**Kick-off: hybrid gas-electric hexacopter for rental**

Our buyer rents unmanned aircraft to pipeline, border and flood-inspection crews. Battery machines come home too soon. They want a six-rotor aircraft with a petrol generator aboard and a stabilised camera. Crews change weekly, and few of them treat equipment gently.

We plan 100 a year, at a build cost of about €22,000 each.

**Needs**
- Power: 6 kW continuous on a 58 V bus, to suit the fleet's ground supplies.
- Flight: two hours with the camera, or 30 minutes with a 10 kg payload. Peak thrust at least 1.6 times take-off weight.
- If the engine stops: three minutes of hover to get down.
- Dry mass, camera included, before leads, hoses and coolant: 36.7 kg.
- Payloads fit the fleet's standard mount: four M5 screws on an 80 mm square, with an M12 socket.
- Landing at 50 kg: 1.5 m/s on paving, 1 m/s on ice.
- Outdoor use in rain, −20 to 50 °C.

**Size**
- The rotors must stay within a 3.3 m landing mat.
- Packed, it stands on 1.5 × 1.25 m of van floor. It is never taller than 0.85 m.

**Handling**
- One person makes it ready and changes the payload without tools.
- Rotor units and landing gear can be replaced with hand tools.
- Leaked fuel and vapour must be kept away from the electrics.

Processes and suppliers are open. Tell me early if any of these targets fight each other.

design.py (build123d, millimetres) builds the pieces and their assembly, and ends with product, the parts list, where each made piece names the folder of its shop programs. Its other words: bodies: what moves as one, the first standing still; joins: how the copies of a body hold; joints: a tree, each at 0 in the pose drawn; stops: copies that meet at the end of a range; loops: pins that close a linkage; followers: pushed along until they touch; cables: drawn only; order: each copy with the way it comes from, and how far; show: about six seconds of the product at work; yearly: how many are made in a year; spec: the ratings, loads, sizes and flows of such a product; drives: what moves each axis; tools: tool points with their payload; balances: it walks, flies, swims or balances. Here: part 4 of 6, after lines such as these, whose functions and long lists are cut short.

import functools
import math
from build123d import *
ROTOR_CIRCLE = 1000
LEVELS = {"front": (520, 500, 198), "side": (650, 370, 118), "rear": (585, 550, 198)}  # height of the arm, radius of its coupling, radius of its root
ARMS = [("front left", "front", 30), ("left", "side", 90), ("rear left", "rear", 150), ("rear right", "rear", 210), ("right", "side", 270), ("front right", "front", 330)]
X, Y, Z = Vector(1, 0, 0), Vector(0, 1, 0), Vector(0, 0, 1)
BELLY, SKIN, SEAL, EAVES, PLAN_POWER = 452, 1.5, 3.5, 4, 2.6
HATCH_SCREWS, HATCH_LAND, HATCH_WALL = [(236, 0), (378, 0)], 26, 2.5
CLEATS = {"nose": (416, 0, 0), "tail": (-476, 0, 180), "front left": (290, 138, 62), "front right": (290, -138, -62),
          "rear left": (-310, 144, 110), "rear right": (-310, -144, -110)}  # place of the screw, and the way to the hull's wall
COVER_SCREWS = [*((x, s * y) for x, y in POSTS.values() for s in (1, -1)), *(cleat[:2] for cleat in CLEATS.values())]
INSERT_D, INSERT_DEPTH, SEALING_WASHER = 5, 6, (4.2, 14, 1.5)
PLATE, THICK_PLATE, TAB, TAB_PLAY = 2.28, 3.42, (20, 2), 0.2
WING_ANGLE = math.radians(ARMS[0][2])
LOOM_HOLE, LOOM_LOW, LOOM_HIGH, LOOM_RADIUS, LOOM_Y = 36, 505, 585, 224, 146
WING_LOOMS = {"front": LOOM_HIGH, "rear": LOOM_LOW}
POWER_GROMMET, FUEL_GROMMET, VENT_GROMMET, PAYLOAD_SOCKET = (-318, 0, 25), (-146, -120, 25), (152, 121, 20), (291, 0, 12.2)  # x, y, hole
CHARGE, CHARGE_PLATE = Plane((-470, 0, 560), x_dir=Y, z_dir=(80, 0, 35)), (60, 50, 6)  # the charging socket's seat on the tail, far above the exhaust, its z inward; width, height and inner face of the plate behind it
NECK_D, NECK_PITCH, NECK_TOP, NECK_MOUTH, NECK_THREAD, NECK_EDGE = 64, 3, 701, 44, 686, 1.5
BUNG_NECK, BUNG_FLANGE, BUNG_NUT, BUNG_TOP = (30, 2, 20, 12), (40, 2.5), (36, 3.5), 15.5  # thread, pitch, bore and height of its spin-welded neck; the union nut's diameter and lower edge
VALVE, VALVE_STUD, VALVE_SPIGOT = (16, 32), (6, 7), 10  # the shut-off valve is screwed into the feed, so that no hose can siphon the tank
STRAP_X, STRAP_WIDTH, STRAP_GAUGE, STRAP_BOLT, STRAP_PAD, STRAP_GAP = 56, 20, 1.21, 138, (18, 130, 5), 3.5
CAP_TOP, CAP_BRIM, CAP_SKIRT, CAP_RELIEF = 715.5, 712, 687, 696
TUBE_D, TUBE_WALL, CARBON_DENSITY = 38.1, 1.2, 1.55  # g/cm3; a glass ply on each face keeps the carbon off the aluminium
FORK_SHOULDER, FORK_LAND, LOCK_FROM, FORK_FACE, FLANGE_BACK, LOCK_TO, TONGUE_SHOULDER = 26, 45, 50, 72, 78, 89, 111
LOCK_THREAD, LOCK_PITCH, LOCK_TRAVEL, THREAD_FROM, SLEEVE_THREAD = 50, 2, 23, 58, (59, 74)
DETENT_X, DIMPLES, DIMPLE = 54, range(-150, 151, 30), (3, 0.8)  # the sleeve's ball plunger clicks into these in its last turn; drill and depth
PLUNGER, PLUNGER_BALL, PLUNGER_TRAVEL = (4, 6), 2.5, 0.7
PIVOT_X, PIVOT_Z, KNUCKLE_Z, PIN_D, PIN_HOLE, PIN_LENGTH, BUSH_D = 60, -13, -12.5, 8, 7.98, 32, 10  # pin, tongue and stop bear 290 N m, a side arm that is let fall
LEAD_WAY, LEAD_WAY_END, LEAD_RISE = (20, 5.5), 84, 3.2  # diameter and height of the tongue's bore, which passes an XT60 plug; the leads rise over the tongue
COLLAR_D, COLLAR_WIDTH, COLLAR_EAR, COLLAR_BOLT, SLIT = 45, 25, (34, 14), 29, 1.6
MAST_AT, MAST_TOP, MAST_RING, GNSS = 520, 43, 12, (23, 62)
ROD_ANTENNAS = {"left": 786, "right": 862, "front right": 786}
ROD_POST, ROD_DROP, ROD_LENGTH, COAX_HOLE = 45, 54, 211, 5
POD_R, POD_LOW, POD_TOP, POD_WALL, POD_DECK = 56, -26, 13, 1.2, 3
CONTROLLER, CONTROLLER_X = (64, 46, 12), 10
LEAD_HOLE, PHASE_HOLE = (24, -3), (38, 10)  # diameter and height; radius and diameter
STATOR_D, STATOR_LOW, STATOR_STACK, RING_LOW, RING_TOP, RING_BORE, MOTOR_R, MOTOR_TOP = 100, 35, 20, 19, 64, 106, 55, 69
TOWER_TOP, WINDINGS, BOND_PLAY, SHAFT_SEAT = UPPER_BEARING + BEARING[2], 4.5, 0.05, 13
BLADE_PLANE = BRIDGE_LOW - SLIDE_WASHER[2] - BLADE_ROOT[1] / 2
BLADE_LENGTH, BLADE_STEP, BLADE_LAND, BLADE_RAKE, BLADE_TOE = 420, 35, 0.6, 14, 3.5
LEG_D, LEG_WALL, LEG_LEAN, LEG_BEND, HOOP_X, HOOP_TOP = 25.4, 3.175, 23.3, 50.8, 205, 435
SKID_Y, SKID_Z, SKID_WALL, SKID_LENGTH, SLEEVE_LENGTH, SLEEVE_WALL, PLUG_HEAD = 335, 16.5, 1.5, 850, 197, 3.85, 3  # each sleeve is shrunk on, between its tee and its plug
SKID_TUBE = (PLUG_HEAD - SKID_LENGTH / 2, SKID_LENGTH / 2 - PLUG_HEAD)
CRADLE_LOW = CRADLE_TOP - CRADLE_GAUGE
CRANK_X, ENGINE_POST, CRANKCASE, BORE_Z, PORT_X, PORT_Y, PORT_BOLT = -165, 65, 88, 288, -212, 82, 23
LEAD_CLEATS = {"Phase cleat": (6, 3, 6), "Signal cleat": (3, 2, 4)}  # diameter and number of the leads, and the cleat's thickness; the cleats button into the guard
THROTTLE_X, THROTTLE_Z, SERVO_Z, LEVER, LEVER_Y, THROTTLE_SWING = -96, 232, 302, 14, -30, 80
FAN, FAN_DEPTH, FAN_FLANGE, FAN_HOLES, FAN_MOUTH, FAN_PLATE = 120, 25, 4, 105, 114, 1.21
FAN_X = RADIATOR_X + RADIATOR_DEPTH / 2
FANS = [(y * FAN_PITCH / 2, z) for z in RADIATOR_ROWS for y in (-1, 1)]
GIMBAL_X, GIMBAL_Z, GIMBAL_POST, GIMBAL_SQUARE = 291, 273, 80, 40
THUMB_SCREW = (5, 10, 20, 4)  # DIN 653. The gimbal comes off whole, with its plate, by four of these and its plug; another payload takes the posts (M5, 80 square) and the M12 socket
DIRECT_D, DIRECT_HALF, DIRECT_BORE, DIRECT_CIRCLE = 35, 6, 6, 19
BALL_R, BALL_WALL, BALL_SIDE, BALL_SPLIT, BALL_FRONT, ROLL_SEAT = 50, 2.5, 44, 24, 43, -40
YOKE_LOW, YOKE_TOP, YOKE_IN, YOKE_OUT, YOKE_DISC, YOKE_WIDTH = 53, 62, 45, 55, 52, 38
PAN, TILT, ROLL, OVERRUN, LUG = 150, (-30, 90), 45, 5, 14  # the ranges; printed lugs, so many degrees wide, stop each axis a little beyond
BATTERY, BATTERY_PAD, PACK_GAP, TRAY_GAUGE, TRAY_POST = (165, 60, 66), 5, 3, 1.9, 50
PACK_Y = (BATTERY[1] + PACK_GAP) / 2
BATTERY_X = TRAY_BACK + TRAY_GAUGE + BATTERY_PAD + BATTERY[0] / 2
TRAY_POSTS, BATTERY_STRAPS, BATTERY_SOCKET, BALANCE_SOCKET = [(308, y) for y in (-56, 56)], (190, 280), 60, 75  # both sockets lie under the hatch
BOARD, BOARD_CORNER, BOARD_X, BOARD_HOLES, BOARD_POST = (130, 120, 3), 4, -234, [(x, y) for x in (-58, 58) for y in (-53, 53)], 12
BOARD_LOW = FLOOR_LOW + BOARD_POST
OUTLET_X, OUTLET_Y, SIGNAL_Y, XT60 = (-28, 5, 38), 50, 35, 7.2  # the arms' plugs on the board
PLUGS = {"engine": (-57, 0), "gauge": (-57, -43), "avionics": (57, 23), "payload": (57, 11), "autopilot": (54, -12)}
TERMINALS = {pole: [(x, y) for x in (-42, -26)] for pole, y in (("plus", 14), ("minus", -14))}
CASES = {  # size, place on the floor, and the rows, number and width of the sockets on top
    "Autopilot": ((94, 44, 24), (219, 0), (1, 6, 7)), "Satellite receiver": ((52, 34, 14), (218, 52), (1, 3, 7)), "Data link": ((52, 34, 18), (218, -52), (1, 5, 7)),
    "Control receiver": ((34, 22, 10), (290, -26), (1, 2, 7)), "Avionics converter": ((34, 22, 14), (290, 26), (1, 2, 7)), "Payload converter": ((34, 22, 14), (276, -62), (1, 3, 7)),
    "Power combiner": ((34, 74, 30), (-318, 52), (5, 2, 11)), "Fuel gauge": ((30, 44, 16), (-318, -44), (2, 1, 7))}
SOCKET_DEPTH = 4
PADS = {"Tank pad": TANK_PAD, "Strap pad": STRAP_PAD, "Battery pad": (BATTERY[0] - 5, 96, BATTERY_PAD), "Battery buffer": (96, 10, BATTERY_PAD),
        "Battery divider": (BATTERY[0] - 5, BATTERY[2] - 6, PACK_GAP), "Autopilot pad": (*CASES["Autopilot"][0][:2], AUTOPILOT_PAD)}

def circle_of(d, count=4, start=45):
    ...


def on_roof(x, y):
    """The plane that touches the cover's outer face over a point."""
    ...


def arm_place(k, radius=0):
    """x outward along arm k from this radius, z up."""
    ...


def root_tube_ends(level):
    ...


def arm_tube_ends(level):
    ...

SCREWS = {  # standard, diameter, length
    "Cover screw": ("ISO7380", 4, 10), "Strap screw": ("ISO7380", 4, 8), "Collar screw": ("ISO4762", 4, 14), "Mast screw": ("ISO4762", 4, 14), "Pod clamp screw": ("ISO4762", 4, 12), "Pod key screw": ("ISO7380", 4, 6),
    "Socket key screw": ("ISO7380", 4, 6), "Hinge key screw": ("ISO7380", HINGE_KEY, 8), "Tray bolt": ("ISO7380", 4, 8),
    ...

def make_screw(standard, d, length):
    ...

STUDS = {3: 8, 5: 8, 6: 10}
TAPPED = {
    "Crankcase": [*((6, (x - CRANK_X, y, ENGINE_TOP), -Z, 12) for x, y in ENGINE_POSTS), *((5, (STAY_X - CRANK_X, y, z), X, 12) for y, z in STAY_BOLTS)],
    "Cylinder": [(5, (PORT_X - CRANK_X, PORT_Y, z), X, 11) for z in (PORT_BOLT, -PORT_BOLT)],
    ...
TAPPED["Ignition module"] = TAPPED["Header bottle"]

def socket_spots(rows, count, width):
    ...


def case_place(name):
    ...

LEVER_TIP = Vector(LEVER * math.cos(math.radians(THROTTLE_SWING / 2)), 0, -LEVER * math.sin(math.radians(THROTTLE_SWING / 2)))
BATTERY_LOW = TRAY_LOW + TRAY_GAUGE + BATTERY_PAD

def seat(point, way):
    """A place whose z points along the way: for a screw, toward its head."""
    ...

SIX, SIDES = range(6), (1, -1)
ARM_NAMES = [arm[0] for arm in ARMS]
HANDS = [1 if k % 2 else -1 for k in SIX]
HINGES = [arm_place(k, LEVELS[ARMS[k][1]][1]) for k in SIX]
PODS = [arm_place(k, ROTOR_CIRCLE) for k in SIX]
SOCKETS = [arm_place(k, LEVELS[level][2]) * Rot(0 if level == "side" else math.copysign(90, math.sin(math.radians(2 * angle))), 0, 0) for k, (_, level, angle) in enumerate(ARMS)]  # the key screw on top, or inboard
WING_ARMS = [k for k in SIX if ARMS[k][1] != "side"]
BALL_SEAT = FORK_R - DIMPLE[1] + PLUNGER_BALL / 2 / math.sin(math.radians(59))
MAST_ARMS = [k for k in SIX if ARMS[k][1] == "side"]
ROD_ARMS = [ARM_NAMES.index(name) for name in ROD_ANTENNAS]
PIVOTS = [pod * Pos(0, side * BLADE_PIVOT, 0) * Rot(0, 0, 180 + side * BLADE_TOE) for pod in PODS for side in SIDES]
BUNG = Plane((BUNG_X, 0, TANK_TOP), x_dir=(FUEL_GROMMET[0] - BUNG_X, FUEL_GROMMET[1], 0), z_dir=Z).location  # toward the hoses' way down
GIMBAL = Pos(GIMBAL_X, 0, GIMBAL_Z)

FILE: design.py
ROOF_SEATS = [*(on_roof(*spot) for spot in COVER_SCREWS), *(on_roof(*spot).offset(HATCH_WALL) for spot in HATCH_SCREWS)]
LOOMS = [*(Rot(0, 0, angle) * seat((LOOM_RADIUS, -THICK_PLATE / 2, WING_LOOMS[level]), Y) for _, level, angle in ARMS if level in WING_LOOMS),
         *(seat((-THICK_PLATE / 2, side * LOOM_Y, z), X) for side in SIDES for z in (LOOM_LOW, LOOM_HIGH))]
STRAP_BOLTS = [(sx * STRAP_X, sy * STRAP_BOLT) for sx in SIDES for sy in SIDES]


def copies(piece, places):
    return [place * piece for place in places]


def screws(name, places):
    return copies(make_screw(*SCREWS[name]), places)


def on_pods(*places):
    return [pod * place for pod in PODS for place in places]


def on_ears(rings, width):
    return [ring * seat((COLLAR_BOLT, COLLAR_EAR[1] / 2, width / 2), Y) for ring in rings]


def on_level(level):
    return [arm_place(k) for k in SIX if ARMS[k][1] == level]


def at_height(spots, z, way=Z):
    return [seat((x, y, z), way) for x, y in spots]


# What the pieces are
BLACK, WHITE, GREY = "#1d1d1f anodised", "white paint", "#8b8d90 paint"
BLACK_PLASTIC, BLACK_RUBBER = "#1d1d1f plastic", "black rubber"
ALLOY, STRONG_ALLOY, SHEET_ALLOY, STAINLESS = "aluminium 6061-T6", "aluminium 7075-T6", "aluminium 5052-H32", "stainless steel 304"
GENERATOR_SET = "6 kW 58 V generator set: 124 cm3 water-cooled injected twin two-stroke petrol engine, 7.3 kW at 7000 rpm, with starter-generator, Hall sensor, pumps and throttle servo with potentiometer"
ROTOR_MOTOR = "frameless brushless outrunner motor 100 x 20, 100 rpm/V, 58 V 2400 W, sensorless: wound stator and ring with 42 magnets"
FAN_UNIT = "axial fan 120 x 120 x 25 with brushless motor, 12 V 18 W, 5000 rpm"
DIRECT_DRIVE = "gimbal motor 35 x 12, 12 V, brushless direct drive, hollow shaft, with bearings and magnetic encoder"
BLADES = "carbon-epoxy folding propeller blade 36 x 12, foam core, bushed eye 10, 3400 rpm, sold in balanced pairs"
BALL_PLUNGER = "ball plunger M4 x 6, stainless, its spring 8 to 14 N, thread lock"


def made(material, finish, *names, **more):
    return {name: {"folder": name.lower().replace(" ", "_"), "material": material, "finish": finish, **more} for name in names}


def thread(male, d, start, end, pitch=None):
    return {"male": male, "d": d, "pitch": pitch or {2.5: 0.45, 3: 0.5, 4: 0.7, 5: 0.8, 6: 1}[d], "from": list(start), "to": list(end)}


def unit(name, what, material, finish, grams, *threads):
    holes = [thread(False, d, mouth, Vector(mouth) + way * depth) for d, mouth, way, depth in TAPPED.get(name, [])]
    return {name: {"bought": what, "material": material, "finish": finish, "grams": grams, **({"threads": [*holes, *threads]} if holes or threads else {})}}


def spacer(name, d, length, grams):
    return unit(name, f"hexagon spacer M{d} x {length}, male-female", ALLOY, BLACK if d < 6 else "aluminium", grams,
                thread(True, d, (0, 0, 0), (0, 0, -STUDS[d])), thread(False, d, (0, 0, length), (0, 0, length - 10)))

def carbon_tube(d, wall, ends):
    """It comes cut to length; its cross holes are drilled in the arm's jig, with a diamond drill, and sealed with epoxy."""
    length = ends[1] - ends[0]
    return {"bought": f"roll-wrapped carbon tube {d} x {wall}, ground, {length:g} long", "material": "carbon fibre", "finish": BLACK_PLASTIC,
            "grams": round(math.pi * (d - wall) * wall * length * CARBON_DENSITY / 1000)}


SCREW_LOCKS = {"Cover screw": ", nylon patch", "Bezel screw": "", "Saddle bolt": ", nylon patch", "Mount screw": ", nylon patch", "Exhaust bolt": ""}  # liquid thread lock would crack the shells, and burn at the ports
FAIRINGS = [f"{name.capitalize()} fairing" for name in ARM_NAMES]
CLEAT_NAMES = [f"{name.capitalize()} cleat" for name in CLEATS]
PIECES = {
    **made("ASA", WHITE, "Hull", "Cover"),
    **made("PA12", WHITE, "Nose hatch", *FAIRINGS),
    **made("PA12", "white plastic", "Front cover post", "Rear cover post", "Charging plate", *CLEAT_NAMES),
    **made("PA12", BLACK_PLASTIC, "Antenna post", "Gimbal base", "Gimbal yoke", "Camera ball", "Camera bezel", "Camera cradle"),
    **made(SHEET_ALLOY, "aluminium", "Floor", "Deck", "Front bulkhead", "Rear bulkhead", "Web", "Rib", "Socket saddle", "Tank strap", "Battery tray",
           "Floor stiffener", "Front vapour wall", "Rear vapour wall"),
    **made(ALLOY, "aluminium", "Socket"),
    **made(ALLOY, BLACK, "Hoop saddle", "Saddle cap", "Clamp collar", "Antenna mast",
           "Motor base", "Pod lid", "Motor foot", "Motor bell", "Hub bridge", "Gimbal plate"),
    **made(ALLOY, "#1d1d1f paint", "Leg hoop", "Skid tee"),
    **made(STRONG_ALLOY, BLACK, "Hinge tongue", "Propeller hub"),
    **made(STRONG_ALLOY, BLACK, "Hinge fork", threads=[thread(True, LOCK_THREAD, (THREAD_FROM, 0, 0), (FORK_FACE, 0, 0), LOCK_PITCH)]),
    **made(ALLOY, BLACK, "Lock sleeve", threads=[thread(False, LOCK_THREAD, *((x, 0, 0) for x in SLEEVE_THREAD), LOCK_PITCH)]),
    **made("stainless steel 303", "stainless steel", "Motor shaft"),
    **made("HDPE", BLACK_PLASTIC, "Skid sleeve"),
    **made("silicone", BLACK_RUBBER, *LEAD_CLEATS),
    **made("foam", "dark grey foam", *PADS),
    **made("HDPE", "white plastic", "Fuel tank"),
    **made(ALLOY, "#b4b5b7 anodised", "Filler cap", threads=[thread(False, NECK_D, (0, 0, CAP_SKIRT), (0, 0, CAP_RELIEF), NECK_PITCH)]),
    **made(ALLOY, "#6f7174 anodised", "Cradle"),
    **made(SHEET_ALLOY, "#4a4b4e anodised", "Radiator hanger", "Rotor guard"),
    **made(SHEET_ALLOY, "#a9abae anodised", "Fan plate"),
    **made(STAINLESS, "stainless steel", "Muffler back", "Muffler front", "Muffler baffle", "Muffler stay", "Stay gusset", "Header flange", "Tailpipe"),
    **made(STAINLESS, "blackened steel", "Resonator", "Resonator dome"),
    **made("FR4", "green", "Power board"),
    **made(SHEET_ALLOY, "aluminium", "Nose stiffener", "Payload bearer"),
    **{name: {"bought": f"{standard} {'' if standard == 'TAPPING' else 'M'}{d}x{length}" + SCREW_LOCKS.get(name, ", thread lock"), "finish": "stainless steel" if name == "Cover screw" else "blackened steel"} for name, (standard, d, length) in SCREWS.items()},
    **{name: {"bought": what} for name, what in {
        "Cover insert": f"INSERT M4x{INSERT_DEPTH}", "Saddle nut": "CLINCH M5", "Gimbal nut": "CLINCH M5", "Clinch nut": "CLINCH M4", "Standoff": f"STANDOFF M3x{BOARD_POST}", "Mount nut": "ISO7040 M6",
        "Antenna insert": "INSERT M6x8", "Axle insert": "INSERT M5x8",
        "Switch nut": "ISO4035 M6x0.75", "Socket nut": "ISO4035 M12x1", "Motor bearing outer ring": "BEARING 6001", "Motor bearing inner ring": "BEARING 6001",
        "Tilt bearing outer ring": "BEARING 625", "Tilt bearing inner ring": "BEARING 625"}.items()},
    "Pivot washer": {"bought": "ISO7089 M6", "finish": "blackened steel"},
    **{f"{level.capitalize()} {part} tube": carbon_tube(TUBE_D, TUBE_WALL, ends(level)) for level in LEVELS for part, ends in (("root", root_tube_ends), ("arm", arm_tube_ends))},
    "Skid": carbon_tube(LEG_D, SKID_WALL, SKID_TUBE),
    **unit("Rim seal", "self-adhesive soft silicone sponge strip 8 x 5", "foam", "white rubber", 24),
    **unit("Hatch seal", "self-adhesive silicone sponge strip 4 x 1.6", "foam", "white rubber", 2),
    **unit("Filler neck", "spin-weld filler neck M64 x 3 for polyethylene fuel tanks", "HDPE", "white plastic", 32, thread(True, NECK_D, (0, 0, NECK_TOP - NECK_EDGE), (0, 0, NECK_THREAD), NECK_PITCH)),
    **unit("Filler boot", "filler neck splash boot 64 to 124 with drain spigot", "rubber NBR", BLACK_RUBBER, 45),
    **unit("Sealing washer", "bonded sealing washer M4 x 14, EPDM on stainless", "rubber EPDM", "white rubber", 0.8),
    **unit("Nut plate", "adhesive-bonded sealed nut plate M4", STAINLESS, "stainless steel", 2, thread(False, 4, (0, 0, 0), (0, 0, -6))),
    **unit("Power grommet", "grommet for a 25 hole in thin sheet", "rubber NBR", BLACK_RUBBER, 2),
    **unit("Fuel grommet", "grommet for a 25 hole in thin sheet", "rubber NBR", BLACK_RUBBER, 2),
    **unit("Deck grommet", "grommet for a 25 hole in thin sheet", "rubber NBR", BLACK_RUBBER, 2),
    **unit("Vent grommet", "grommet for a 20 hole in thin sheet", "rubber NBR", BLACK_RUBBER, 2),
    **unit("Deck vent grommet", "grommet for a 20 hole in thin sheet", "rubber NBR", BLACK_RUBBER, 2),
    **unit("Lead guard", "U-section edge trim for 3.4 plate, 30 long", "rubber NBR", BLACK_RUBBER, 1.2),
    **unit("Belly vent", "screened and hooded vent for a 25 hole", ALLOY, "aluminium", 5),
    **unit("Sump drain", "flanged weld-in drain nipple for a 4 bore hose", ALLOY, "aluminium", 1),
    **unit("Payload socket", "sealed panel socket M12, eight poles, 12 V 4 A and data", "brass C360", "nickel", 12, thread(True, 12, (0, 0, PLATE), (0, 0, -12), 1)),
    **unit("Charging socket", "sealed panel socket M12, L-coded for power, 63 V 16 A", "brass C360", "nickel", 14, thread(True, 12, (0, 0, CHARGE_PLATE[2]), (0, 0, -12), 1)),
    **unit("Loom grommet", "grommet for a 36 hole in 3.4 plate", "rubber NBR", BLACK_RUBBER, 4),
    **unit("Engine stop switch", "sealed locking toggle switch, two poles, three positions, 60 V 2 A", "PA6", BLACK_PLASTIC, 8, thread(True, 6, (0, 0, -SKIN), (0, 0, 8 - SKIN), 0.75)),
    **unit("Bung neck", "spin-weld neck M30 x 2 for polyethylene fuel tanks", "HDPE", "white plastic", 7, thread(True, BUNG_NECK[0], (0, 0, BUNG_NECK[3] - 1), (0, 0, BUNG_FLANGE[1]), BUNG_NECK[1])),
    **unit("Bung seal", "O-ring 22 x 2", "rubber FKM", BLACK_RUBBER, 0.5),
    **unit("Tank bung", "fuel tank bung with M30 x 2 union nut, a felt pickup, a return with check valve, a capacitive level probe and a vent with rollover valve", ALLOY, BLACK, 55,
           thread(False, BUNG_NECK[0], (0, 0, BUNG_NUT[1]), (0, 0, BUNG_NECK[3]), BUNG_NECK[1])),
    **unit("Fuel valve", "normally closed solenoid petrol valve 12 V 2 W, 2.5 bore, FKM seat, sealed M6 inlet", STAINLESS, "stainless steel", 38, thread(True, VALVE_STUD[0], (0, 0, 0), (0, 0, -VALVE_STUD[1]))),
    **unit("Edge trim", "NBR sponge edge trim for 2.3 sheet, with a cushion of 7, 90 long", "foam", BLACK_RUBBER, 1.5),
    **unit("Cap gasket", "fuel cap lip gasket 56 x 46", "rubber NBR", BLACK_RUBBER, 2),
    **unit("Hinge pin", f"hardened and ground dowel pin ISO 8734 C1 {PIN_D} m6 x {PIN_LENGTH}", "stainless steel 420", "stainless steel", 12.5),
    **unit("Hinge bush", "plain bush 8 x 10 x 18", "phosphor bronze", "bronze", 4.5),
    **unit("Ball plunger", BALL_PLUNGER, STAINLESS, "blackened steel", 0.4, thread(True, PLUNGER[0], (0, 0, 0), (0, 0, PLUNGER[1]))),
    **unit("Plunger ball", BALL_PLUNGER, "stainless steel 420", "stainless steel", 0.06),
    **unit("Satellite antenna", "helical GNSS antenna with M6 stud", "ASA", BLACK_PLASTIC, 20, thread(True, 6, (0, 0, 0), (0, 0, -6))),
    **unit("Coax bush", "nylon bush 3.2 x 4.9 x 18", "PA6", "white plastic", 0.2),
    **unit("Rod antenna", "swivel rod antenna 900 MHz with M6 stud", "ASA", BLACK_PLASTIC, 22, thread(True, 6, (0, 0, 0), (0, 0, 6))),
    **unit("Speed controller", "potted sensorless speed controller 14S 80 A with 100 V switches and CAN", ALLOY, BLACK, 110),
    **unit("Motor stator", ROTOR_MOTOR, "electrical steel M270-35A", "copper", 480),
    **unit("Motor rotor ring", ROTOR_MOTOR, "steel C45", "#1d1d1f paint", 280),
    **unit("Bearing spacer", "round spacer 12.2 x 16 x 28", ALLOY, "aluminium", 6.4),
    "Wave washer": {"bought": "bearing preload wave washer 22 x 27.6 x 0.3, 25 N", "material": "spring steel", "finish": "steel", "grams": 0.5, "flexible": True},
    **unit("Clockwise blade", f"clockwise {BLADES}", "carbon fibre", "#2a2a2c plastic", 66),
    **unit("Anticlockwise blade", f"anticlockwise {BLADES}", "carbon fibre", "#2a2a2c plastic", 66),
    **unit("Thrust washer", "ISO 7093 large washer M5", STAINLESS, "stainless steel", 1.5),
    **unit("Pivot spacer", "round spacer 6.3 x 10 x 12", STAINLESS, "stainless steel", 4.5),
    **unit("Friction washer", "rubber washer 10.2 x 16 x 2.5, 70 Shore A", "rubber EPDM", BLACK_RUBBER, 0.4),
    **unit("Slide washer", "PTFE washer 10.2 x 20 x 1", "PTFE", BLACK_PLASTIC, 0.5),
    **unit("Saddle liner", "self-adhesive rubber strip 14 x 2, 70 Shore A", "rubber NBR", BLACK_RUBBER, 1.3),
    **unit("Mount ring", "round spacer 6.4 x 18 x 4.5", ALLOY, "aluminium", 2.7),
    **unit("Gimbal plate screw", "knurled thumb screw DIN 653 M5 x 10, nylon patch", STAINLESS, "blackened steel", 11, thread(True, THUMB_SCREW[0], (0, 0, 0), (0, 0, -THUMB_SCREW[1]))),
    **unit("Skid plug", "ribbed tube plug 25 with a head of 31", "rubber NBR", BLACK_RUBBER, 5),
    **unit("Engine mount", "fail-safe rubber mount 30 x 30, M6 stud and socket", "rubber NR", BLACK_RUBBER, 42, thread(True, 6, (0, 0, 0), (0, 0, -12))),
    **spacer("Engine spacer", 6, ENGINE_POST, 25), **spacer("Gimbal spacer", 5, GIMBAL_POST, 12), **spacer("Tray spacer", 3, TRAY_POST, 4),
    **unit("Crankcase", GENERATOR_SET, "aluminium A356", "#3f4043 paint", 1900),
    **unit("Crankshaft", GENERATOR_SET, "alloy steel 42CrMo4", "steel", 1100),
    **unit("Cylinder", GENERATOR_SET, "aluminium A356", GREY, 800),
    **unit("Plug cap", GENERATOR_SET, "bakelite", BLACK_PLASTIC, 45),
    **unit("Generator stator", GENERATOR_SET, "electrical steel M270-35A", "copper", 1150),
    **unit("Generator rotor", GENERATOR_SET, "steel C45", GREY, 650),
    **unit("Throttle body", GENERATOR_SET, "aluminium A356", "aluminium", 140),
    **unit("Air filter", GENERATOR_SET, "PA6", BLACK_PLASTIC, 75),
    **unit("Throttle valve", GENERATOR_SET, STAINLESS, "stainless steel", 15),
    **unit("Throttle servo", GENERATOR_SET, "PA6-GF30", BLACK_PLASTIC, 55),
    **unit("Servo horn", GENERATOR_SET, ALLOY, "aluminium", 3),
    **unit("Throttle link", GENERATOR_SET, ALLOY, BLACK, 4),
    **unit("Coolant pump", GENERATOR_SET, ALLOY, "#a9abae paint", 220),
    **unit("Fuel pump", GENERATOR_SET, ALLOY, "#55565a paint", 120),
    **unit("Exhaust header", "exhaust bellows 28.6 x 38 with weld ends", STAINLESS, "stainless steel", 30),
    **unit("Port gasket", "exhaust port gasket 0.8, annealed copper", "copper", "copper", 12),
    **unit("Wedge washer", "wedge-lock washer pair M5", STAINLESS, "stainless steel", 0.6),
    **unit("Rectifier", "rectifier, starter and engine controller 58 V 120 A in a ribbed case", ALLOY, GREY, 750),
    **unit("Header bottle", "coolant header bottle 80 ml with pressure cap", "PP", "#77797c plastic", 118),
    **unit("Ignition module", "twin ignition module 12 V", ALLOY, "#77797c paint", 160),
    **unit("Radiator", "brazed aluminium radiator 264 x 130 x 34 for two 120 fans, with a bleed nipple", "aluminium 3003-H14", "#3a3b3e paint", 380),
    **unit("Fan frame", FAN_UNIT, "PBT-GF30", BLACK_PLASTIC, 80),
    **unit("Fan impeller", FAN_UNIT, "PBT-GF30", "#2c2c2e plastic", 50),
    **unit("Engine converter", "potted converter 58 V to 12 V 20 A", ALLOY, GREY, 260),
    **unit("Gimbal damper", "gimbal damping ball 15 x 16", "silicone", BLACK_RUBBER, 2),
    **unit("Gimbal controller", "potted three-axis gimbal controller 12 V", "PA6", BLACK_PLASTIC, 35),
    **unit("Camera gyro", "potted inertial unit 5 V for the gimbal controller", "PA6", BLACK_PLASTIC, 2),
    **unit("Gimbal stator", DIRECT_DRIVE, ALLOY, BLACK, 26),
    **unit("Gimbal rotor", DIRECT_DRIVE, ALLOY, BLACK, 18),
    **unit("Camera", "zoom camera module 12 V 4 W, 40 x 59", ALLOY, BLACK, 120),
    **unit("Camera window", "coated glass window 42 x 2", "glass", "clear", 7),
    **unit("Power combiner", "power combiner 100 V 400 A with solid-state main switch, precharge, charge limiter, overvoltage cut-back, 250 A battery fuse and one-way charging input with 16 A fuse", ALLOY, BLACK, 160),
    **unit("Fuel gauge", "fuel level gauge 5 V", "ABS", "white plastic", 25),
    **unit("Autopilot", "autopilot flight controller 5 V with three inertial units and two supply inputs", "ABS", "#c8601c plastic", 75),
    **unit("Satellite receiver", "dual-antenna RTK satellite receiver 5 V", "ABS", BLACK_PLASTIC, 35),
    **unit("Data link", "video and data link radio module 12 V, transmitter and receiver", "ABS", BLACK_PLASTIC, 70),
    **unit("Control receiver", "remote control receiver 5 V", "ABS", BLACK_PLASTIC, 12),
    **unit("Avionics converter", "converter 58 V to 5 V 5 A", ALLOY, BLACK, 25),
    **unit("Payload converter", "converter 58 V to 12 V 5 A and 5 V 3 A, each output limited by itself", ALLOY, BLACK, 35),
    **unit("Battery", "lithium polymer battery pack 7S 25.9 V 10 Ah 25C, 50C for 30 s, with protection, thermistor, keyed anti-spark socket and balance socket", "PET", "#23303f plastic", 1450),
    **unit("Battery strap", "hook-and-loop strap 20 wide", "fabric", "black fabric", 12),
}


def of(name, k=0, count=1):
    """The k-th set of so many copies of a piece."""
    return [f"{name}-{k * count + i + 1}" for i in range(count)]


def one(name, k=0):
    return of(name, k)[0]


def tube_of(k, part):
    return one(f"{ARMS[k][1].capitalize()} {part} tube", k // 3)


def blade_of(k, i):
    return one("Anticlockwise blade" if HANDS[k] > 0 else "Clockwise blade", k // 2 * 2 + i)


def antennas_of(k):
    """The copies of the upright antenna, and those of the rod antenna, that arm k carries."""
    mast = [one(name, MAST_ARMS.index(k)) for name in ("Antenna mast", "Coax bush", "Satellite antenna", "Mast screw")] if k in MAST_ARMS else []
    return mast, [one(name, ROD_ARMS.index(k) + skip) for name, skip in (("Antenna post", 0), ("Coax bush", len(MAST_ARMS)), ("Antenna insert", 0), ("Rod antenna", 0))] if k in ROD_ARMS else []


def sets(k, counts):
    return [copy for name, count in counts.items() for copy in of(name, k, count)]


def spot(place, *point):
    return list((place * Pos(*point)).position)


def way_of(k, way):
    return way.rotate(Axis.Z, ARMS[k][2])


# What moves as one, and how
BODIES, JOINTS, STOPS, DRIVES, FOLLOWERS = {"airframe": ["Hull-1"]}, [], [], [], []
LOCK_TURN, BLADE_OPEN = 360 * LOCK_TRAVEL / LOCK_PITCH, 90 + BLADE_TOE
BLADE_SWING = {1: 221, -1: 237}  # until the trailing edge meets the hub, or the leading edge the bridge


def joint(name, on, moves, at, axis, copies_moved, kind="hinge", **more):
    BODIES[moves] = copies_moved
    JOINTS.append({"name": name, "type": kind, "on": on, "moves": moves, "at": list(at), "axis": list(axis), **more})


def drive(name, fixed, moving, rated, peak, speed):
    DRIVES.append({"joint": name, "by": [fixed, moving], "rated": rated, "peak": peak, "speed": speed, "brake": False})


for k, name in enumerate(ARM_NAMES):
    arm = [tube_of(k, "arm"), one("Clamp collar", 2 * k + 1), one("Collar screw", 2 * k + 1), one("Hinge key screw", 2 * k + 1), *sum(antennas_of(k), []), *sets(k, {
        "Hinge tongue": 1, "Hinge bush": 1, "Motor base": 1, "Pod clamp screw": 2, "Pod key screw": 1, "Pod lid": 1, "Lid screw": 4, "Speed controller": 1,
        "Motor foot": 1, "Motor screw": 4, "Motor stator": 1, "Motor bearing outer ring": 2, "Wave washer": 1})]
    rotor = sets(k, {"Motor bell": 1, "Motor rotor ring": 1, "Motor shaft": 1, "Motor bearing inner ring": 2, "Bearing spacer": 1, "Thrust washer": 1, "Shaft screw": 1, "Propeller hub": 1, "Hub screw": 4,
                     "Hub bridge": 1, "Pivot spacer": 2, "Friction washer": 2, "Slide washer": 2, "Pivot washer": 2, "Pivot screw": 2})
    joint(f"{name} fold", "airframe", f"{name} arm", spot(HINGES[k], PIVOT_X, 0, PIVOT_Z), way_of(k, Y), arm, range=[0, 90], after={f"{name} lock": LOCK_TURN}, holds_by=[one("Lock sleeve", k), one("Hinge fork", k)])
    joint(f"{name} lock", f"{name} arm", f"{name} sleeve", spot(HINGES[k], LOCK_FROM, 0, 0), way_of(k, X), [one("Lock sleeve", k), one("Ball plunger", k)], "screw",
          pitch=LOCK_PITCH, range=[0, LOCK_TURN], comes_out=True, holds_by=[one("Plunger ball", k), one("Hinge fork", k)])
    joint(f"{name} detent", f"{name} sleeve", f"{name} detent ball", spot(HINGES[k], DETENT_X, 0, BALL_SEAT), Z, of("Plunger ball", k), "slide", range=[0, PLUNGER_TRAVEL])
    FOLLOWERS.append({"joint": f"{name} detent", "between": [one("Plunger ball", k), one("Hinge fork", k)], "toward": -1})
    joint(f"{name} rotor", f"{name} arm", f"{name} propeller", spot(PODS[k], 0, 0, STATOR_LOW), Z * HANDS[k], rotor)
    drive(f"{name} rotor", one("Motor stator", k), one("Motor rotor ring", k), 4.5, 7, 3200 * 6)
    STOPS += [{"joint": f"{name} fold", "at": at, "between": [one("Hinge tongue", k), one("Hinge fork", k)]} for at in (0, 90)]
    STOPS += [{"joint": f"{name} lock", "at": at, "between": [one("Lock sleeve", k), copy]} for at, copy in ((0, one("Hinge tongue", k)), (LOCK_TURN, one("Clamp collar", 2 * k + 1)))]
    for i, side in enumerate(SIDES):
        joint(f"{name} blade fold {i + 1}", f"{name} propeller", f"{name} blade {i + 1}", spot(PIVOTS[2 * k + i], 0, 0, BLADE_PLANE), -Z * side, [blade_of(k, i)],
              range=[0, BLADE_SWING[side * HANDS[k]]], holds_by=[one("Friction washer", 2 * k + i), blade_of(k, i)])
joint("crankshaft", "airframe", "crank", (CRANK_X, 0, BORE_Z), Z, ["Crankshaft-1", "Generator rotor-1"])
drive("crankshaft", "Crankcase-1", "Crankshaft-1", 10, 11, 7000 * 6)
joint("throttle servo", "airframe", "horn", (THROTTLE_X, LEVER_Y, SERVO_Z), -Y, ["Servo horn-1"], range=[0, THROTTLE_SWING])
drive("throttle servo", "Throttle servo-1", "Servo horn-1", 0.5, 1, 400)
joint("throttle link", "horn", "link", LEVER_TIP + Vector(THROTTLE_X, LEVER_Y - 1.5, SERVO_Z), -Y, ["Throttle link-1"])
joint("throttle", "airframe", "valve", (THROTTLE_X, 0, THROTTLE_Z), -Y, ["Throttle valve-1"])
for k, (y, z) in enumerate(FANS):
    joint(f"fan {k + 1}", "airframe", f"impeller {k + 1}", (FAN_X + FAN_DEPTH / 2, y, z), X, of("Fan impeller", k))  # it blows aft through its radiator
    drive(f"fan {k + 1}", one("Fan frame", k), one("Fan impeller", k), 0.025, 0.04, 5000 * 6)
MOTOR_SCREWS = [of("Gimbal motor screw", k, 3) for k in SIX]  # stator and rotor of pan, tilt and roll
joint("gimbal pan", "airframe", "yoke", spot(GIMBAL, 0, 0, YOKE_TOP + DIRECT_HALF), Z, ["Gimbal yoke-1", "Gimbal rotor-1", "Gimbal stator-2", "Tilt bearing outer ring-1", *MOTOR_SCREWS[1], *MOTOR_SCREWS[2]], range=[-PAN, PAN])
joint("gimbal tilt", "yoke", "ball", GIMBAL.position, Y, ["Camera ball-1", "Camera bezel-1", "Camera window-1", "Gimbal rotor-2", "Gimbal stator-3", "Tilt bearing inner ring-1", "Tilt axle screw-1", "Axle insert-1",
                                                           *of("Bezel screw", 0, 2), *MOTOR_SCREWS[3], *MOTOR_SCREWS[4]], range=list(TILT))
joint("gimbal roll", "ball", "camera", spot(GIMBAL, ROLL_SEAT + DIRECT_HALF, 0, 0), X, ["Camera cradle-1", "Camera-1", "Camera gyro-1", "Gimbal rotor-3", *of("Camera screw", 0, 2), *MOTOR_SCREWS[5]], range=[-ROLL, ROLL])
for k, name in enumerate(("gimbal pan", "gimbal tilt", "gimbal roll")):
    drive(name, one("Gimbal stator", k), one("Gimbal rotor", k), 0.05, 0.1, 60 if k == 2 else 90)

# Joins. The frame, the hoops and the muffler are TIG welded
# Glue is epoxy; but it is elastic polyurethane on hull and window, polysulphide in the tank's bay, toughened acrylic in the motors, heat-conducting under the controllers, and tape on seals, pads and cased boards
# Pressed bushes, bearings and pins are drawn at their nominal sizes, and their makers' tolerances give the grip
WALLS = ["Front bulkhead-1", "Rear bulkhead-1", "Web-1", "Web-2", "Rib-1", "Rib-2"]
COVER_FEET = [*of("Front cover post", 0, 2), *of("Rear cover post", 0, 2), *map(one, CLEAT_NAMES)]
FLOOR_UNITS = ["Autopilot pad-1", *(one(name) for name in CASES if name != "Autopilot")]
RINGS, STIFFENERS, VAPOUR_WALLS = of("Mount ring", 0, 4), of("Nose stiffener", 0, 2) + of("Floor stiffener", 0, 2), ["Front vapour wall-1", "Rear vapour wall-1"]
GROMMETS, VENTS = ["Power grommet-1", "Fuel grommet-1", "Vent grommet-1"], of("Belly vent", 0, 3)
SADDLE_HALVES = of("Hoop saddle", 0, 4) + of("Saddle cap", 0, 4)
DECK_NUTS, TRAY_NUTS = of("Clinch nut", 0, 4), of("Clinch nut", 0, 7)[4:]
JOINS = [
    *([wall, plate, "weld"] for wall in WALLS for plate in ("Floor-1", "Deck-1")), *([one("Rib", k), one("Web", k), "weld"] for k in (0, 1)),
    *([web, bulkhead, "weld"] for web in WALLS[2:4] for bulkhead in WALLS[:2]), *([wall, bulkhead, "glue"] for wall, bulkhead in zip(VAPOUR_WALLS, WALLS)),
    *([stiffener, copy, "weld"] for k, stiffener in enumerate(STIFFENERS) for copy in ("Floor-1", WALLS[k // 2])), ["Sump drain-1", "Floor-1", "weld"],
    *(["Payload bearer-1", copy, "weld"] for copy in ("Floor-1", *STIFFENERS[:2])),
    *([one("Socket", k), {"front": "Front bulkhead-1", "side": "Deck-1", "rear": "Rear bulkhead-1"}[ARMS[k][1]], "weld"] for k in SIX),
    *([saddle, copy, "weld"] for n, k in enumerate(MAST_ARMS) for saddle in of("Socket saddle", n, 2) for copy in (one("Socket", k), one("Rib", n), "Deck-1")),
    *([nut, "Floor-1", "press"] for nut in of("Saddle nut", 0, 8) + of("Gimbal nut", 0, 4) + of("Standoff", 0, 6)),
    *([nut, "Deck-1", "press"] for nut in DECK_NUTS), *([nut, "Front bulkhead-1", "press"] for nut in TRAY_NUTS),
    *([one("Lead guard", n), f"{ARMS[k][1].capitalize()} bulkhead-1", "glue"] for n, k in enumerate(WING_ARMS)),
    *([copy, "Hull-1", "glue"] for copy in ["Floor-1", "Charging plate-1", *VENTS[:2], *COVER_FEET[4:], *map(one, FAIRINGS)]), *([copy, "Deck-1", "glue"] for copy in COVER_FEET[:4]),
    *([one("Cover insert", k), foot, "press"] for k, foot in enumerate(COVER_FEET)),  # these, and the antennas' and the axle's inserts, are knurled and melted in
    *([copy, "Cover-1", "glue"] for copy in ["Rim seal-1", *of("Nut plate", 0, 2)]),
    *([copy, "Floor-1", "glue"] for copy in RINGS + VENTS[2:] + FLOOR_UNITS + of("Tank pad", 0, 2)), ["Autopilot-1", "Autopilot pad-1", "glue"],
    *([pad, "Battery tray-1", "glue"] for pad in ("Battery pad-1", *of("Battery buffer", 0, 2))), ["Battery divider-1", "Battery-1", "glue"], *([one("Strap pad", k), one("Tank strap", k), "glue"] for k in (0, 1)),
    ["Hatch seal-1", "Nose hatch-1", "glue"], *([trim, "Deck-1", "glue"] for trim in of("Edge trim", 0, 4)), ["Cap gasket-1", "Filler cap-1", "glue"], ["Filler neck-1", "Fuel tank-1", "weld"],
    ["Filler boot-1", "Filler neck-1", "press"], ["Bung neck-1", "Fuel tank-1", "weld"],  # the boot is stretched on
    *([strap, copy, "tie"] for strap in of("Battery strap", 0, 2) for copy in ["Battery tray-1", *of("Battery", 0, 2)]),  # drawn tight through a buckle and closed by hook and loop
    *([one("Skid tee", k), *other] for k in range(4) for other in ((one("Skid", k // 2), "glue"), (one("Leg hoop", k % 2), "weld"))),
    *([one(name, k), one("Skid", k // 2), "press"] for k in range(4) for name in ("Skid sleeve", "Skid plug")),
    *([one("Saddle liner", k), *other] for k in range(8) for other in ((SADDLE_HALVES[k], "glue"), (one("Leg hoop", k // 2 % 2), "clamp"))),
    *([cleat, "Rotor guard-1", "snap"] for cleat in ["Phase cleat-1", *of("Signal cleat", 0, 2)]),
    ["Muffler back-1", "Muffler front-1", "weld"], ["Tailpipe-1", "Muffler back-1", "weld"], ["Tailpipe-1", "Muffler front-1", "weld"], ["Resonator-1", "Muffler back-1", "weld"], ["Resonator dome-1", "Resonator-1", "weld"],
    ["Muffler baffle-1", "Muffler front-1", "weld"], ["Muffler baffle-1", "Muffler back-1", "weld"], ["Muffler stay-1", "Muffler front-1", "weld"], ["Stay gusset-1", "Muffler stay-1", "weld"],
    *([one("Exhaust header", k), copy, "weld"] for k in (0, 1) for copy in ("Muffler front-1", one("Header flange", k))),
    *([damper, copy, "snap"] for damper in of("Gimbal damper", 0, 4) for copy in ("Gimbal plate-1", "Gimbal base-1")),
    ["Gimbal controller-1", "Gimbal base-1", "glue"], ["Camera window-1", "Camera bezel-1", "glue"], ["Tilt bearing outer ring-1", "Gimbal yoke-1", "glue"],
    ["Axle insert-1", "Camera ball-1", "press"], ["Camera gyro-1", "Camera cradle-1", "glue"]]
for k in SIX:
    root, outer, (mast, rod_antenna) = tube_of(k, "root"), tube_of(k, "arm"), antennas_of(k)
    JOINS += [
        [root, one("Socket", k), "glue"], [root, one(FAIRINGS[k]), "glue"], [root, one("Hinge fork", k), "glue"], [root, one("Clamp collar", 2 * k), "clamp"],
        [outer, one("Hinge tongue", k), "glue"], [outer, one("Clamp collar", 2 * k + 1), "clamp"], [outer, one("Motor base", k), "clamp"],
        *([outer, copy, "clamp"] for copy in mast[:1]), *([outer, copy, "glue"] for copy in rod_antenna[:1]), *([*holder[:2], "glue"] for holder in (mast, rod_antenna) if holder),
        *([rod_antenna[0], insert, "press"] for insert in rod_antenna[2:3]),
        [one("Hinge pin", k), one("Hinge fork", k), "press"], [one("Hinge bush", k), one("Hinge tongue", k), "press"], [one("Speed controller", k), one("Pod lid", k), "glue"],
        [one("Motor stator", k), one("Motor foot", k), "glue"], [one("Motor rotor ring", k), one("Motor bell", k), "glue"], [one("Motor shaft", k), one("Motor bell", k), "press"],
        [one("Motor bearing outer ring", 2 * k), one("Motor foot", k), "press"], [one("Motor bearing outer ring", 2 * k + 1), one("Motor foot", k), "glue"],
        [one("Motor bearing inner ring", 2 * k + 1), one("Motor shaft", k), "press"]]


# Order of assembly. Leads and hoses have no steps: an arm's are pulled through before its pod is shut, the others before the cover goes on
def put(what, way=None, travel=40, **more):
    return {"put": [what] if isinstance(what, str) else what, **({"from": list(way), "travel": travel} if way is not None else {}), **more}


def group(name, way, travel, *steps):
    return [{"group": name, "steps": list(steps)}, put("@" + name, way, travel)]


def arm_steps(k):
    name, out, side, (mast, rod_antenna) = ARM_NAMES[k], way_of(k, X), way_of(k, Y), antennas_of(k)
    bearings = [[one("Motor bearing outer ring", 2 * k + i), one("Motor bearing inner ring", 2 * k + i)] for i in (0, 1)]
    return [
        *group(f"{name} tongue", out, 30, put(of("Hinge tongue", k)), put(of("Hinge bush", k), side, 20)),
        put(of("Hinge pin", k), side, 45), put(of("Lock sleeve", k), out, 110), put([one("Ball plunger", k), one("Plunger ball", k)], Z, 10),
        *group(f"{name} tube", out, 50, put(tube_of(k, "arm")), put(one("Clamp collar", 2 * k + 1), -out, 35),
               *(put(copy, way, travel) for copy, way, travel in zip(mast, (out, Z, Z, side), (440, 30, 12, 25))), *(put(copy, -Z, 30) for copy in rod_antenna)),
        put(one("Hinge key screw", 2 * k + 1), -side, 12), put(one("Collar screw", 2 * k + 1), Z, 25),
        *group(f"{name} pod", out, 70,
               put(of("Motor foot", k)), put(bearings[0], -Z, 20), put(of("Wave washer", k), Z, 15), put(of("Motor stator", k), Z, 35),
               *group(f"{name} bell", Z, 60, put(of("Motor bell", k)), put(of("Motor shaft", k), Z, 65), put(bearings[1], -Z, 50), put(of("Bearing spacer", k), -Z, 40),
                      put(of("Motor rotor ring", k), -Z, 55)),
               put(of("Thrust washer", k), -Z, 10), put(of("Shaft screw", k), -Z, 20), put(of("Motor base", k), -Z, 30), put(of("Motor screw", k, 4), -Z, 55),
               *group(f"{name} lid", -Z, 35, put(of("Pod lid", k)), put(of("Speed controller", k), Z, 10)), put(of("Lid screw", k, 4), -Z, 15)),
        put(of("Pod key screw", k), Z, 12), put(of("Pod clamp screw", k, 2), Z, 30)]


def root_steps(k):
    out, length = way_of(k, X), LEVELS[ARMS[k][1]][1]
    return [put(tube_of(k, "root"), out, 200), put(of("Socket key screw", k), Plane(SOCKETS[k]).z_dir, 10), put(one(FAIRINGS[k]), out, length - 150), put(one("Clamp collar", 2 * k), out, 35),
            put(of("Hinge fork", k), out, 50), put(one("Hinge key screw", 2 * k), way_of(k, -Y), 12), put(one("Collar screw", 2 * k), Z, 25)]


def saddle_steps(k):
    return group(f"saddle {k + 1}", -Z, 20, put(SADDLE_HALVES[k]), put(of("Saddle liner", k), Z * SIDES[k < 4], 15))


GENERATOR_PARTS = [copy for name, piece in PIECES.items() if piece.get("bought") == GENERATOR_SET for copy in of(name, 0, 2 if name in ("Cylinder", "Plug cap") else 1)]
ORDER = [
    put("Hull-1"),
    *group("frame", Z, 260,
           put("Floor-1"), put(of("Saddle nut", 0, 8) + of("Gimbal nut", 0, 4), Z, 8), put(of("Standoff", 0, 6), -Z, 20),
           *group("front wall", Z, 180, put(WALLS[0]), put(TRAY_NUTS, -X, 8)), *(put(wall, Z, 180) for wall in WALLS[1:]), put(STIFFENERS, Z, 180), put("Payload bearer-1", Z, 30), put("Sump drain-1", -Z, 10),
           *group("deck", Z, 20, put("Deck-1"), put(DECK_NUTS, -Z, 8)), put(of("Socket saddle", 0, 4), Z, 25), *(put(of("Socket", k), way_of(k, X), 80) for k in SIX), put(COVER_FEET[:4], Z, 10),
           *(put(wall, path=[[-10 * side, 0, 0], [0, 0, 180]]) for wall, side in zip(VAPOUR_WALLS, SIDES)),
           *(put(of("Lead guard", n), way_of(k, X), 85) for n, k in enumerate(WING_ARMS)),
           *(put(of("Loom grommet", k), Plane(place).z_dir, 10) for k, place in enumerate(LOOMS))),
    put(COVER_FEET[4:], Z, 60), *(put(of("Cover insert", k), ROOF_SEATS[k].z_dir, 12) for k in range(len(COVER_FEET))),
    *(step for k in SIX for step in root_steps(k)),
    put(RINGS + GROMMETS + VENTS, -Z, 12), put(["Engine stop switch-1", "Payload socket-1"], Z, 220), put(["Switch nut-1", "Socket nut-1"], -Z, 20),
    *(put(copy, path=[list(CHARGE.z_dir * 35), [0, 0, 140]]) for copy in ("Charging plate-1", "Charging socket-1")), put("Socket nut-2", -CHARGE.z_dir, 20),
    *(step for k in range(4) for step in saddle_steps(k)),
    *group("landing gear", -Z, 40,
           put("Leg hoop-1"), put(["Skid tee-1", "Skid tee-3"], X, 40), put(of("Skid", 0, 2), X, 660),
           *group("rear hoop", -X, 250, put("Leg hoop-2"), put(["Skid tee-2", "Skid tee-4"], X, 40)),
           *(put(of(name, k), X * SIDES[k % 2], travel) for name, travel in (("Skid sleeve", 210), ("Skid plug", 20)) for k in range(4))),
    *(step for k in range(4, 8) for step in saddle_steps(k)), put(of("Saddle bolt", 0, 8), -Z, 45),
    *group("power unit", -Z, 430,
           put("Cradle-1"), put(of("Engine mount", 0, 4), Z, 20), put(of("Mount nut", 0, 4), -Z, 15), put(["Rectifier-1", "Header bottle-1", "Ignition module-1"], -Z, 20),
           *group("engine", -Z, 90,
                  put(GENERATOR_PARTS), *group("guard", Y, 35, put("Rotor guard-1"), put("Phase cleat-1", -Z, 8), put(of("Signal cleat", 0, 2), Y, 8)), put("Rotor guard-2", -Y, 35),
                  put(of("Engine spacer", 0, 4), Z, 70), put(of("Port gasket", 0, 2), -X, 10),
                  *group("muffler", -X, 30, put("Muffler front-1"), put("Tailpipe-1", -X, 45), put("Muffler baffle-1", -X, 45), put("Muffler back-1", -X, 225), put(of("Exhaust header", 0, 2), X, 10), put(of("Header flange", 0, 2), X, 10),
                         put("Resonator-1", -X, 10), put("Resonator dome-1", -X, 10), *group("stay", X, 10, put("Muffler stay-1"), put("Stay gusset-1", -X, 50))),
                  *(put(of(name, k, count), path=[[-back, 0, 0], list(away)]) for k, count, back, away in ((0, 2, 14, Y * 70), (1, 2, 14, Y * -70), (2, 2, 22, Z * -120)) for name in ("Wedge washer", "Exhaust bolt")),
                  put(of("Wedge washer", 3, 2), -X, 100), put(of("Exhaust bolt", 3, 2), -X, 100)),
           put(of("Engine screw", 0, 4), Z, 20),
           *group("cooler", -Z, 20,
                  put("Radiator hanger-1"), put(of("Radiator", 0, 2), X, 60), put(of("Radiator screw", 0, 4), Y, 15), put("Radiator hanger-2", -Y, 40), put(of("Radiator screw", 1, 4), -Y, 15),
                  *(put([one("Fan frame", k), one("Fan impeller", k)], X, 10) for k in range(4)), put(of("Fan plate", 0, 2), X, 10), put(of("Fan screw", 0, 16), X, 45),
                  put("Engine converter-1", -Z, 10), put(of("Converter screw", 0, 2), -Z, 40)),
           put(of("Cradle screw", 0, 12), Z, 15)),
    put(of("Mount screw", 0, 4), Z, 20),
    *(step for k in SIX for step in arm_steps(k)),
    put("Power board-1", Z, 240), put(of("Board screw", 0, 4), Z, 15), put(FLOOR_UNITS, Z, 240), put("Autopilot-1", Z, 240),
    put(of("Tank pad", 0, 2), Z, 190), put(["Deck grommet-1", "Deck vent grommet-1"], Z, 10), put(of("Edge trim", 0, 4), Z, 10),
    *group("tank", Z, 240, put("Fuel tank-1"), put("Filler neck-1", Z, 10), put("Bung neck-1", Z, 10), put("Bung seal-1", Z, 10), put("Tank bung-1", Z, 20), put("Fuel valve-1", Plane(BUNG).x_dir, 12)),
    put(of("Strap pad", 0, 2), Z, 10), put(of("Tank strap", 0, 2), Z, 70), put(of("Strap screw", 0, 4), Z, 15),
    put("Filler boot-1", Z, 35), *group("cap", Z, 30, put("Filler cap-1"), put("Cap gasket-1", -Z, 20)),
    put(of("Tray spacer", 0, 2), Z, 20), put("Battery tray-1", path=[[20, 0, 0], [0, 0, 130]]), put(of("Tray screw", 0, 2), Z, 15), put(of("Tray bolt", 0, 3), X, 35),
    put("Battery pad-1", Z, 120), put("Battery buffer-1", X, 20), put("Battery buffer-2", Z, 20),
    {"group": "pack", "steps": [put("Battery-1"), put("Battery divider-1", -Y, 10)]}, *(put(pack, path=[[0, 0, 13], [8, 0, 0], [0, 0, 120]]) for pack in ("@pack", "Battery-2")),
    put(of("Battery strap", 0, 2), in_place="tied"),
    put(of("Gimbal spacer", 0, 4), -Z, 15),
    *group("gimbal", -Z, 40,
           put("Gimbal plate-1"), put(of("Gimbal damper", 0, 4), Z, 12), put("Gimbal base-1", Z, 55),
           *group("gimbal head", -Z, 25,
                  put("Gimbal yoke-1"), put(["Gimbal stator-1", "Gimbal rotor-1"], Z, 10), put(MOTOR_SCREWS[1], -Z, 20), put(["Tilt bearing outer ring-1", "Tilt bearing inner ring-1"], Y, 10),
                  *group("camera ball", -Z, 90,
                         put("Camera ball-1"), put("Axle insert-1", -Y, 12), put(["Gimbal stator-2", "Gimbal rotor-2"], Y, 20), put(MOTOR_SCREWS[3], -Y, 12),
                         *group("camera", X, 75, put("Camera cradle-1"), put(["Gimbal stator-3", "Gimbal rotor-3"], -X, 10), put(MOTOR_SCREWS[5], X, 30), put("Camera-1", X, 25), put("Camera gyro-1", -Y, 10),
                                put("Camera screw-1", Z, 10), put("Camera screw-2", -Z, 10)),
                         put(MOTOR_SCREWS[4], -X, 12), put("Camera bezel-1", X, 25), put(of("Bezel screw", 0, 2), X, 25), put("Camera window-1", X, 8)),
                  put(MOTOR_SCREWS[2], Y, 20), put("Tilt axle screw-1", -Y, 25)),
           put(MOTOR_SCREWS[0], Z, 60), put("Gimbal controller-1", Z, 25)),
    put(of("Gimbal plate screw", 0, 4), -Z, 15),
    *group("cover", Z, 140, put("Cover-1"), put(["Rim seal-1", *of("Nut plate", 0, 2)], -Z, 15)), *group("hatch", Z, 20, put("Nose hatch-1"), put("Hatch seal-1", -Z, 10)),
    *(put(of(name, k), place.z_dir, 18) for k, place in enumerate(ROOF_SEATS) for name in ("Sealing washer", "Cover screw")),
    put(of("Propeller hub", 0, 6), Z, 10), put(of("Hub screw", 0, 24), Z, 25), put(of("Pivot spacer", 0, 12), Z, 10), put(of("Friction washer", 0, 12), Z, 20),

    *(put([blade_of(k, i) for k in SIX if (HANDS[k] < 0) == (i == first)], Z, 30) for first in (0, 1) for i in (0, 1)),
    put(of("Slide washer", 0, 12), Z, 10), put(of("Hub bridge", 0, 6), Z, 10), put(of("Pivot washer", 0, 12), Z, 10), put(of("Pivot screw", 0, 12), Z, 35)]


# Cables and hoses
# Rails:  58 V bus, 103 A rated and 285 A at peak: generator > rectifier (16 mm2) > combiner > power board (two leads of 16 mm2 and two 240 A terminals a pole).
#         Two 7S 10 Ah packs, linked in series at their sockets, join it at the combiner by one pair of 25 mm2 leads and a 250 A fuse, and give what the generator doesn't.
#         A 58 V ground supply charges them through the socket in the tail and the combiner.
#         12 V engine rail, 20 A: engine converter > fans, and through the engine controller to ignition, injector, servo, both pumps and the fuel valve.
#         5 V 5 A: avionics converter, fused on the power board > autopilot, receivers and fuel gauge.
#         12 V 5 A and 5 V 3 A: payload converter, on a fuse of its own > data link and payload socket; the autopilot's second supply.
# Rotors: each has an 80 A controller in its pod, with two 6 mm2 leads from an XT60 plug and an 80 A fuse (16 A in hover, 47 A at peak), a PWM and CAN lead, and three phase leads.
#         Folding an arm draws 25 mm of each lead out of the hull, where it lies with 30 mm of slack; they are drawn taut
# Gimbal: its controller drives the three motors, and reads their encoders and the gyro on the camera's cradle, through one micro-coax bundle in the hollow shafts,
#         which also serves the camera; each bundle is one cable here
# Stop:   the belly switch has RUN, STOP and OFF. STOP, or the radio, cuts ignition, fuel pump and fuel valve at the engine controller, and leaves rotors and coolant pump powered,
#         so that the aircraft can land; rotors are disarmed by radio. OFF also opens the main switch in the combiner.
# Leads to fans, pumps, converters and avionics have several cores. All are sleeved in braid and tied to the frame; sleeves and ties aren't drawn
CABLES, BEND, RED, CLEAR_HOSE = [], 3.6, "red rubber", "#d8c37a rubber"


def cable(d, corners, finish=BLACK_RUBBER, bodies=(), bend=BEND):
    """A run with rounded corners; the first corners lie on the bodies named, the others on the airframe."""
    points, bodies = [Vector(corner) for corner in corners], [*bodies, *["airframe"] * len(corners)]
    ways = [(b - a).normalized() for a, b in zip(points, points[1:])]
    through = []
    for body, point, a, b in zip(bodies, points, [ways[0], *ways], [*ways, ways[-1]]):
        back = bend * d * math.tan(math.radians(a.get_angle(b)) / 2)
        through += [[body, list(point - a * back), list(a)], [body, list(point + b * back), list(b)]] if back > 1 else [[body, list(point), list(b)]]
    CABLES.append({"d": d, "finish": finish, "through": through})


def lane(corners, left, up=0):
    """A run beside another, so far to its left and above it at the start."""
    points = [Vector(corner) for corner in corners]
    ways = [(b - a).normalized() for a, b in zip(points, points[1:])]
    beside = Z.cross(ways[0]).normalized()
    shift, moved = beside * left + ways[0].cross(beside) * up, []
    for point, a, b in zip(points, [ways[0], *ways], [*ways, ways[-1]]):
        share = shift.dot(b) / (1 + a.dot(b))
        moved.append(point + shift - a * share)
        shift -= (a + b) * share
    return moved


def sided(side, *corners):
    return [Vector(x, side * y, z) for x, y, z in corners]


def into_case(name, k, height):
    size, _, sockets = CASES[name]
    x, y, z = spot(case_place(name), *socket_spots(*sockets)[k], size[2] - SOCKET_DEPTH)
    return [Vector(x, y, height), Vector(x, y, z)]


def into_board(x, y, height):
    return [Vector(BOARD_X + x, y, height), Vector(BOARD_X + x, y, BOARD_LOW + BOARD[2])]


def through_wing(x_sign, z):
    """From the side bay, square through the hole in a bulkhead's wing."""
    radius, cos, sin = LOOM_RADIUS, math.cos(WING_ANGLE), math.sin(WING_ANGLE)
    return [(x_sign * (radius * cos - step * sin), radius * sin + step * cos, z) for step in ((LOOM_Y - radius * sin) / cos, -36)]


def down_arm(k, start, past_wing):
    """From a radius on the arm, through the hinge and to one side of the wing that halves the root's mouth."""
    _, coupling, root = LEVELS[ARMS[k][1]]
    rise = LEAD_RISE * (IN_POD - start) / (IN_POD - coupling - 104)
    return [spot(arm_place(k), *corner) for corner in [(start, 0, rise), (coupling + 104, 0, LEAD_RISE), (coupling + 20, 0, LEAD_RISE), (root + 110, 0, 0),
                                                       (root + 50, past_wing, 0), (root - 14 - 6 * (ARMS[k][1] == "rear"), past_wing, 0)]]


FROM_ROOT = {"front": [(104, LOOM_Y, 505), (-60, LOOM_Y, 505), *through_wing(-1, 496)], "side": [(-40, 106, 662), (-150, 106, 662)], "rear": []}
OVER_BOARD, PAST_WING, IN_POD = {"front": 500, "side": 655, "rear": 535}, 9.5, ROTOR_CIRCLE - 44
for k, name in enumerate(ARM_NAMES):
    level, side, arm = ARMS[k][1], SIDES[k // 3], [f"{name} arm"]
    way, outlet = [*down_arm(k, IN_POD, PAST_WING * side * (level != "side")), *sided(side, *FROM_ROOT[level])], OUTLET_X[list(LEVELS).index(level)]
    for d, left, up, finish, plug in [(5, -2.7 * side, 2.8, RED, (outlet - XT60 / 2, OUTLET_Y)), (5, 2.7 * side, 2.8, BLACK_RUBBER, (outlet + XT60 / 2, OUTLET_Y)), (3, 0, -3, BLACK_RUBBER, (outlet, SIGNAL_Y))]:
        run = lane([*way, (BOARD_X + outlet, side * OUTLET_Y, OVER_BOARD[level])], left, up)[:-1]
        cable(d, [spot(PODS[k], -14 if left else -20, -left, POD_LOW + CONTROLLER[2]), *run, *into_board(plug[0], side * plug[1], OVER_BOARD[level])], finish, arm * 3)
    for x, y in circle_of(4.2, 3, 0):
        cable(3.5, [spot(PODS[k], PHASE_HOLE[0] + x, y, z) for z in (POD_LOW + CONTROLLER[2], STATOR_LOW - WINDINGS)], bodies=arm * 2)
    to_nose = sided(side, (40, 106, 662), (120, 100, 662), (180, 71, 650), (180, 71, 510)) if level == "side" else sided(side, (167, 62, 504), (190, 22, 498), (250, 22, 498))
    for radius, foot, up, unit_name, socket in [(MAST_AT, MAST_TOP - 6, 6.3, "Satellite receiver", k // 3)] * (k in MAST_ARMS) + [
            (ROD_ANTENNAS.get(name), 6 - ROD_POST, -6.3, *(("Data link", k // 3) if level == "side" else ("Control receiver", 0)))] * (k in ROD_ARMS):
        run = lane([*down_arm(k, radius, -PAST_WING * side * (level != "side")), *to_nose], 0, up)
        cable(2.5, [spot(arm_place(k), radius, 0, foot), *run, *into_case(unit_name, socket, run[-1].Z)], bodies=arm * 3)

LOOM = [(243, 27, 606), through_wing(1, 588)[0], (-40, LOOM_Y, 588), (-124, LOOM_Y, 511.5), *through_wing(-1, 511.5)]
POLE_X, POLE_Y, POLE_LOW, POLE_HIGH = BATTERY_X + BATTERY_SOCKET, 4.6, BATTERY_LOW + BATTERY[2] - SOCKET_DEPTH, 626
for k, finish in enumerate((RED, BLACK_RUBBER)):  # from the outer pole of each pack
    socket, y = into_case("Power combiner", 4 + 2 * k, 560), -SIDES[k] * (PACK_Y + POLE_Y)
    _, *run, _ = lane([(POLE_X, PACK_Y, POLE_HIGH), *LOOM, (-272, 78, 560), socket[0]], 4.8 * SIDES[k])
    cable(9, [(POLE_X, y, POLE_LOW), (POLE_X, y, POLE_HIGH), *run, *socket], finish, bend=3.2)
cable(8.8, [(POLE_X, side * (PACK_Y - POLE_Y), z) for side in SIDES for z in (POLE_LOW, POLE_HIGH - 6)[::side]], RED, bend=3)  # the link between the inner poles
for side in SIDES:
    loom = sided(side, *LOOM)
    for unit_name, socket, plug, up in [("Avionics converter", 0, "avionics", -7), ("Payload converter", 0, "payload", -2)] if side > 0 else [("Autopilot", 5, "autopilot", -7)]:
        start, *run = lane([loom[0] + (loom[1] - loom[0]) * (0.45 if up < -5 else 0.35), *loom[1:]], -11.5 * side, up)
        between_plugs = (BOARD_X + sum(OUTLET_X[1:]) / 2, side * 30, 513 + up)
        aside = side * (8 if up < -5 else -6)  # the lower leads go out under the nose stiffener's tie, the upper one over it
        cable(4, [*into_case(unit_name, socket, 505 + up)[::-1], (start.X + 20, start.Y + aside, 505 + up), start, *run, between_plugs, *into_board(*PLUGS[plug], 513 + up)])
for k, (pole, finish) in enumerate((("minus", BLACK_RUBBER), ("plus", RED))):
    x, z = POWER_GROMMET[0] + 8 * k - 4, 538 - 10 * k
    cable(7, [(x, 0, CRADLE_LOW), (x, 0, z), (-298, 40, z), *into_case("Power combiner", 8 + k, z)], finish)
    for n, terminal in enumerate(TERMINALS[pole]):
        cable(7, [*into_case("Power combiner", 4 * k + 2 * n + 1, 512)[::-1], *into_board(*terminal, 512)], finish)
for side, finish in zip(SIDES, (RED, BLACK_RUBBER)):  # from the charging socket
    cable(4, [*(spot(CHARGE.location, 2.5 * side, 0, CHARGE_PLATE[2] + out) for out in (4, 29)), *into_case("Power combiner", 1 + side, 512)], finish)
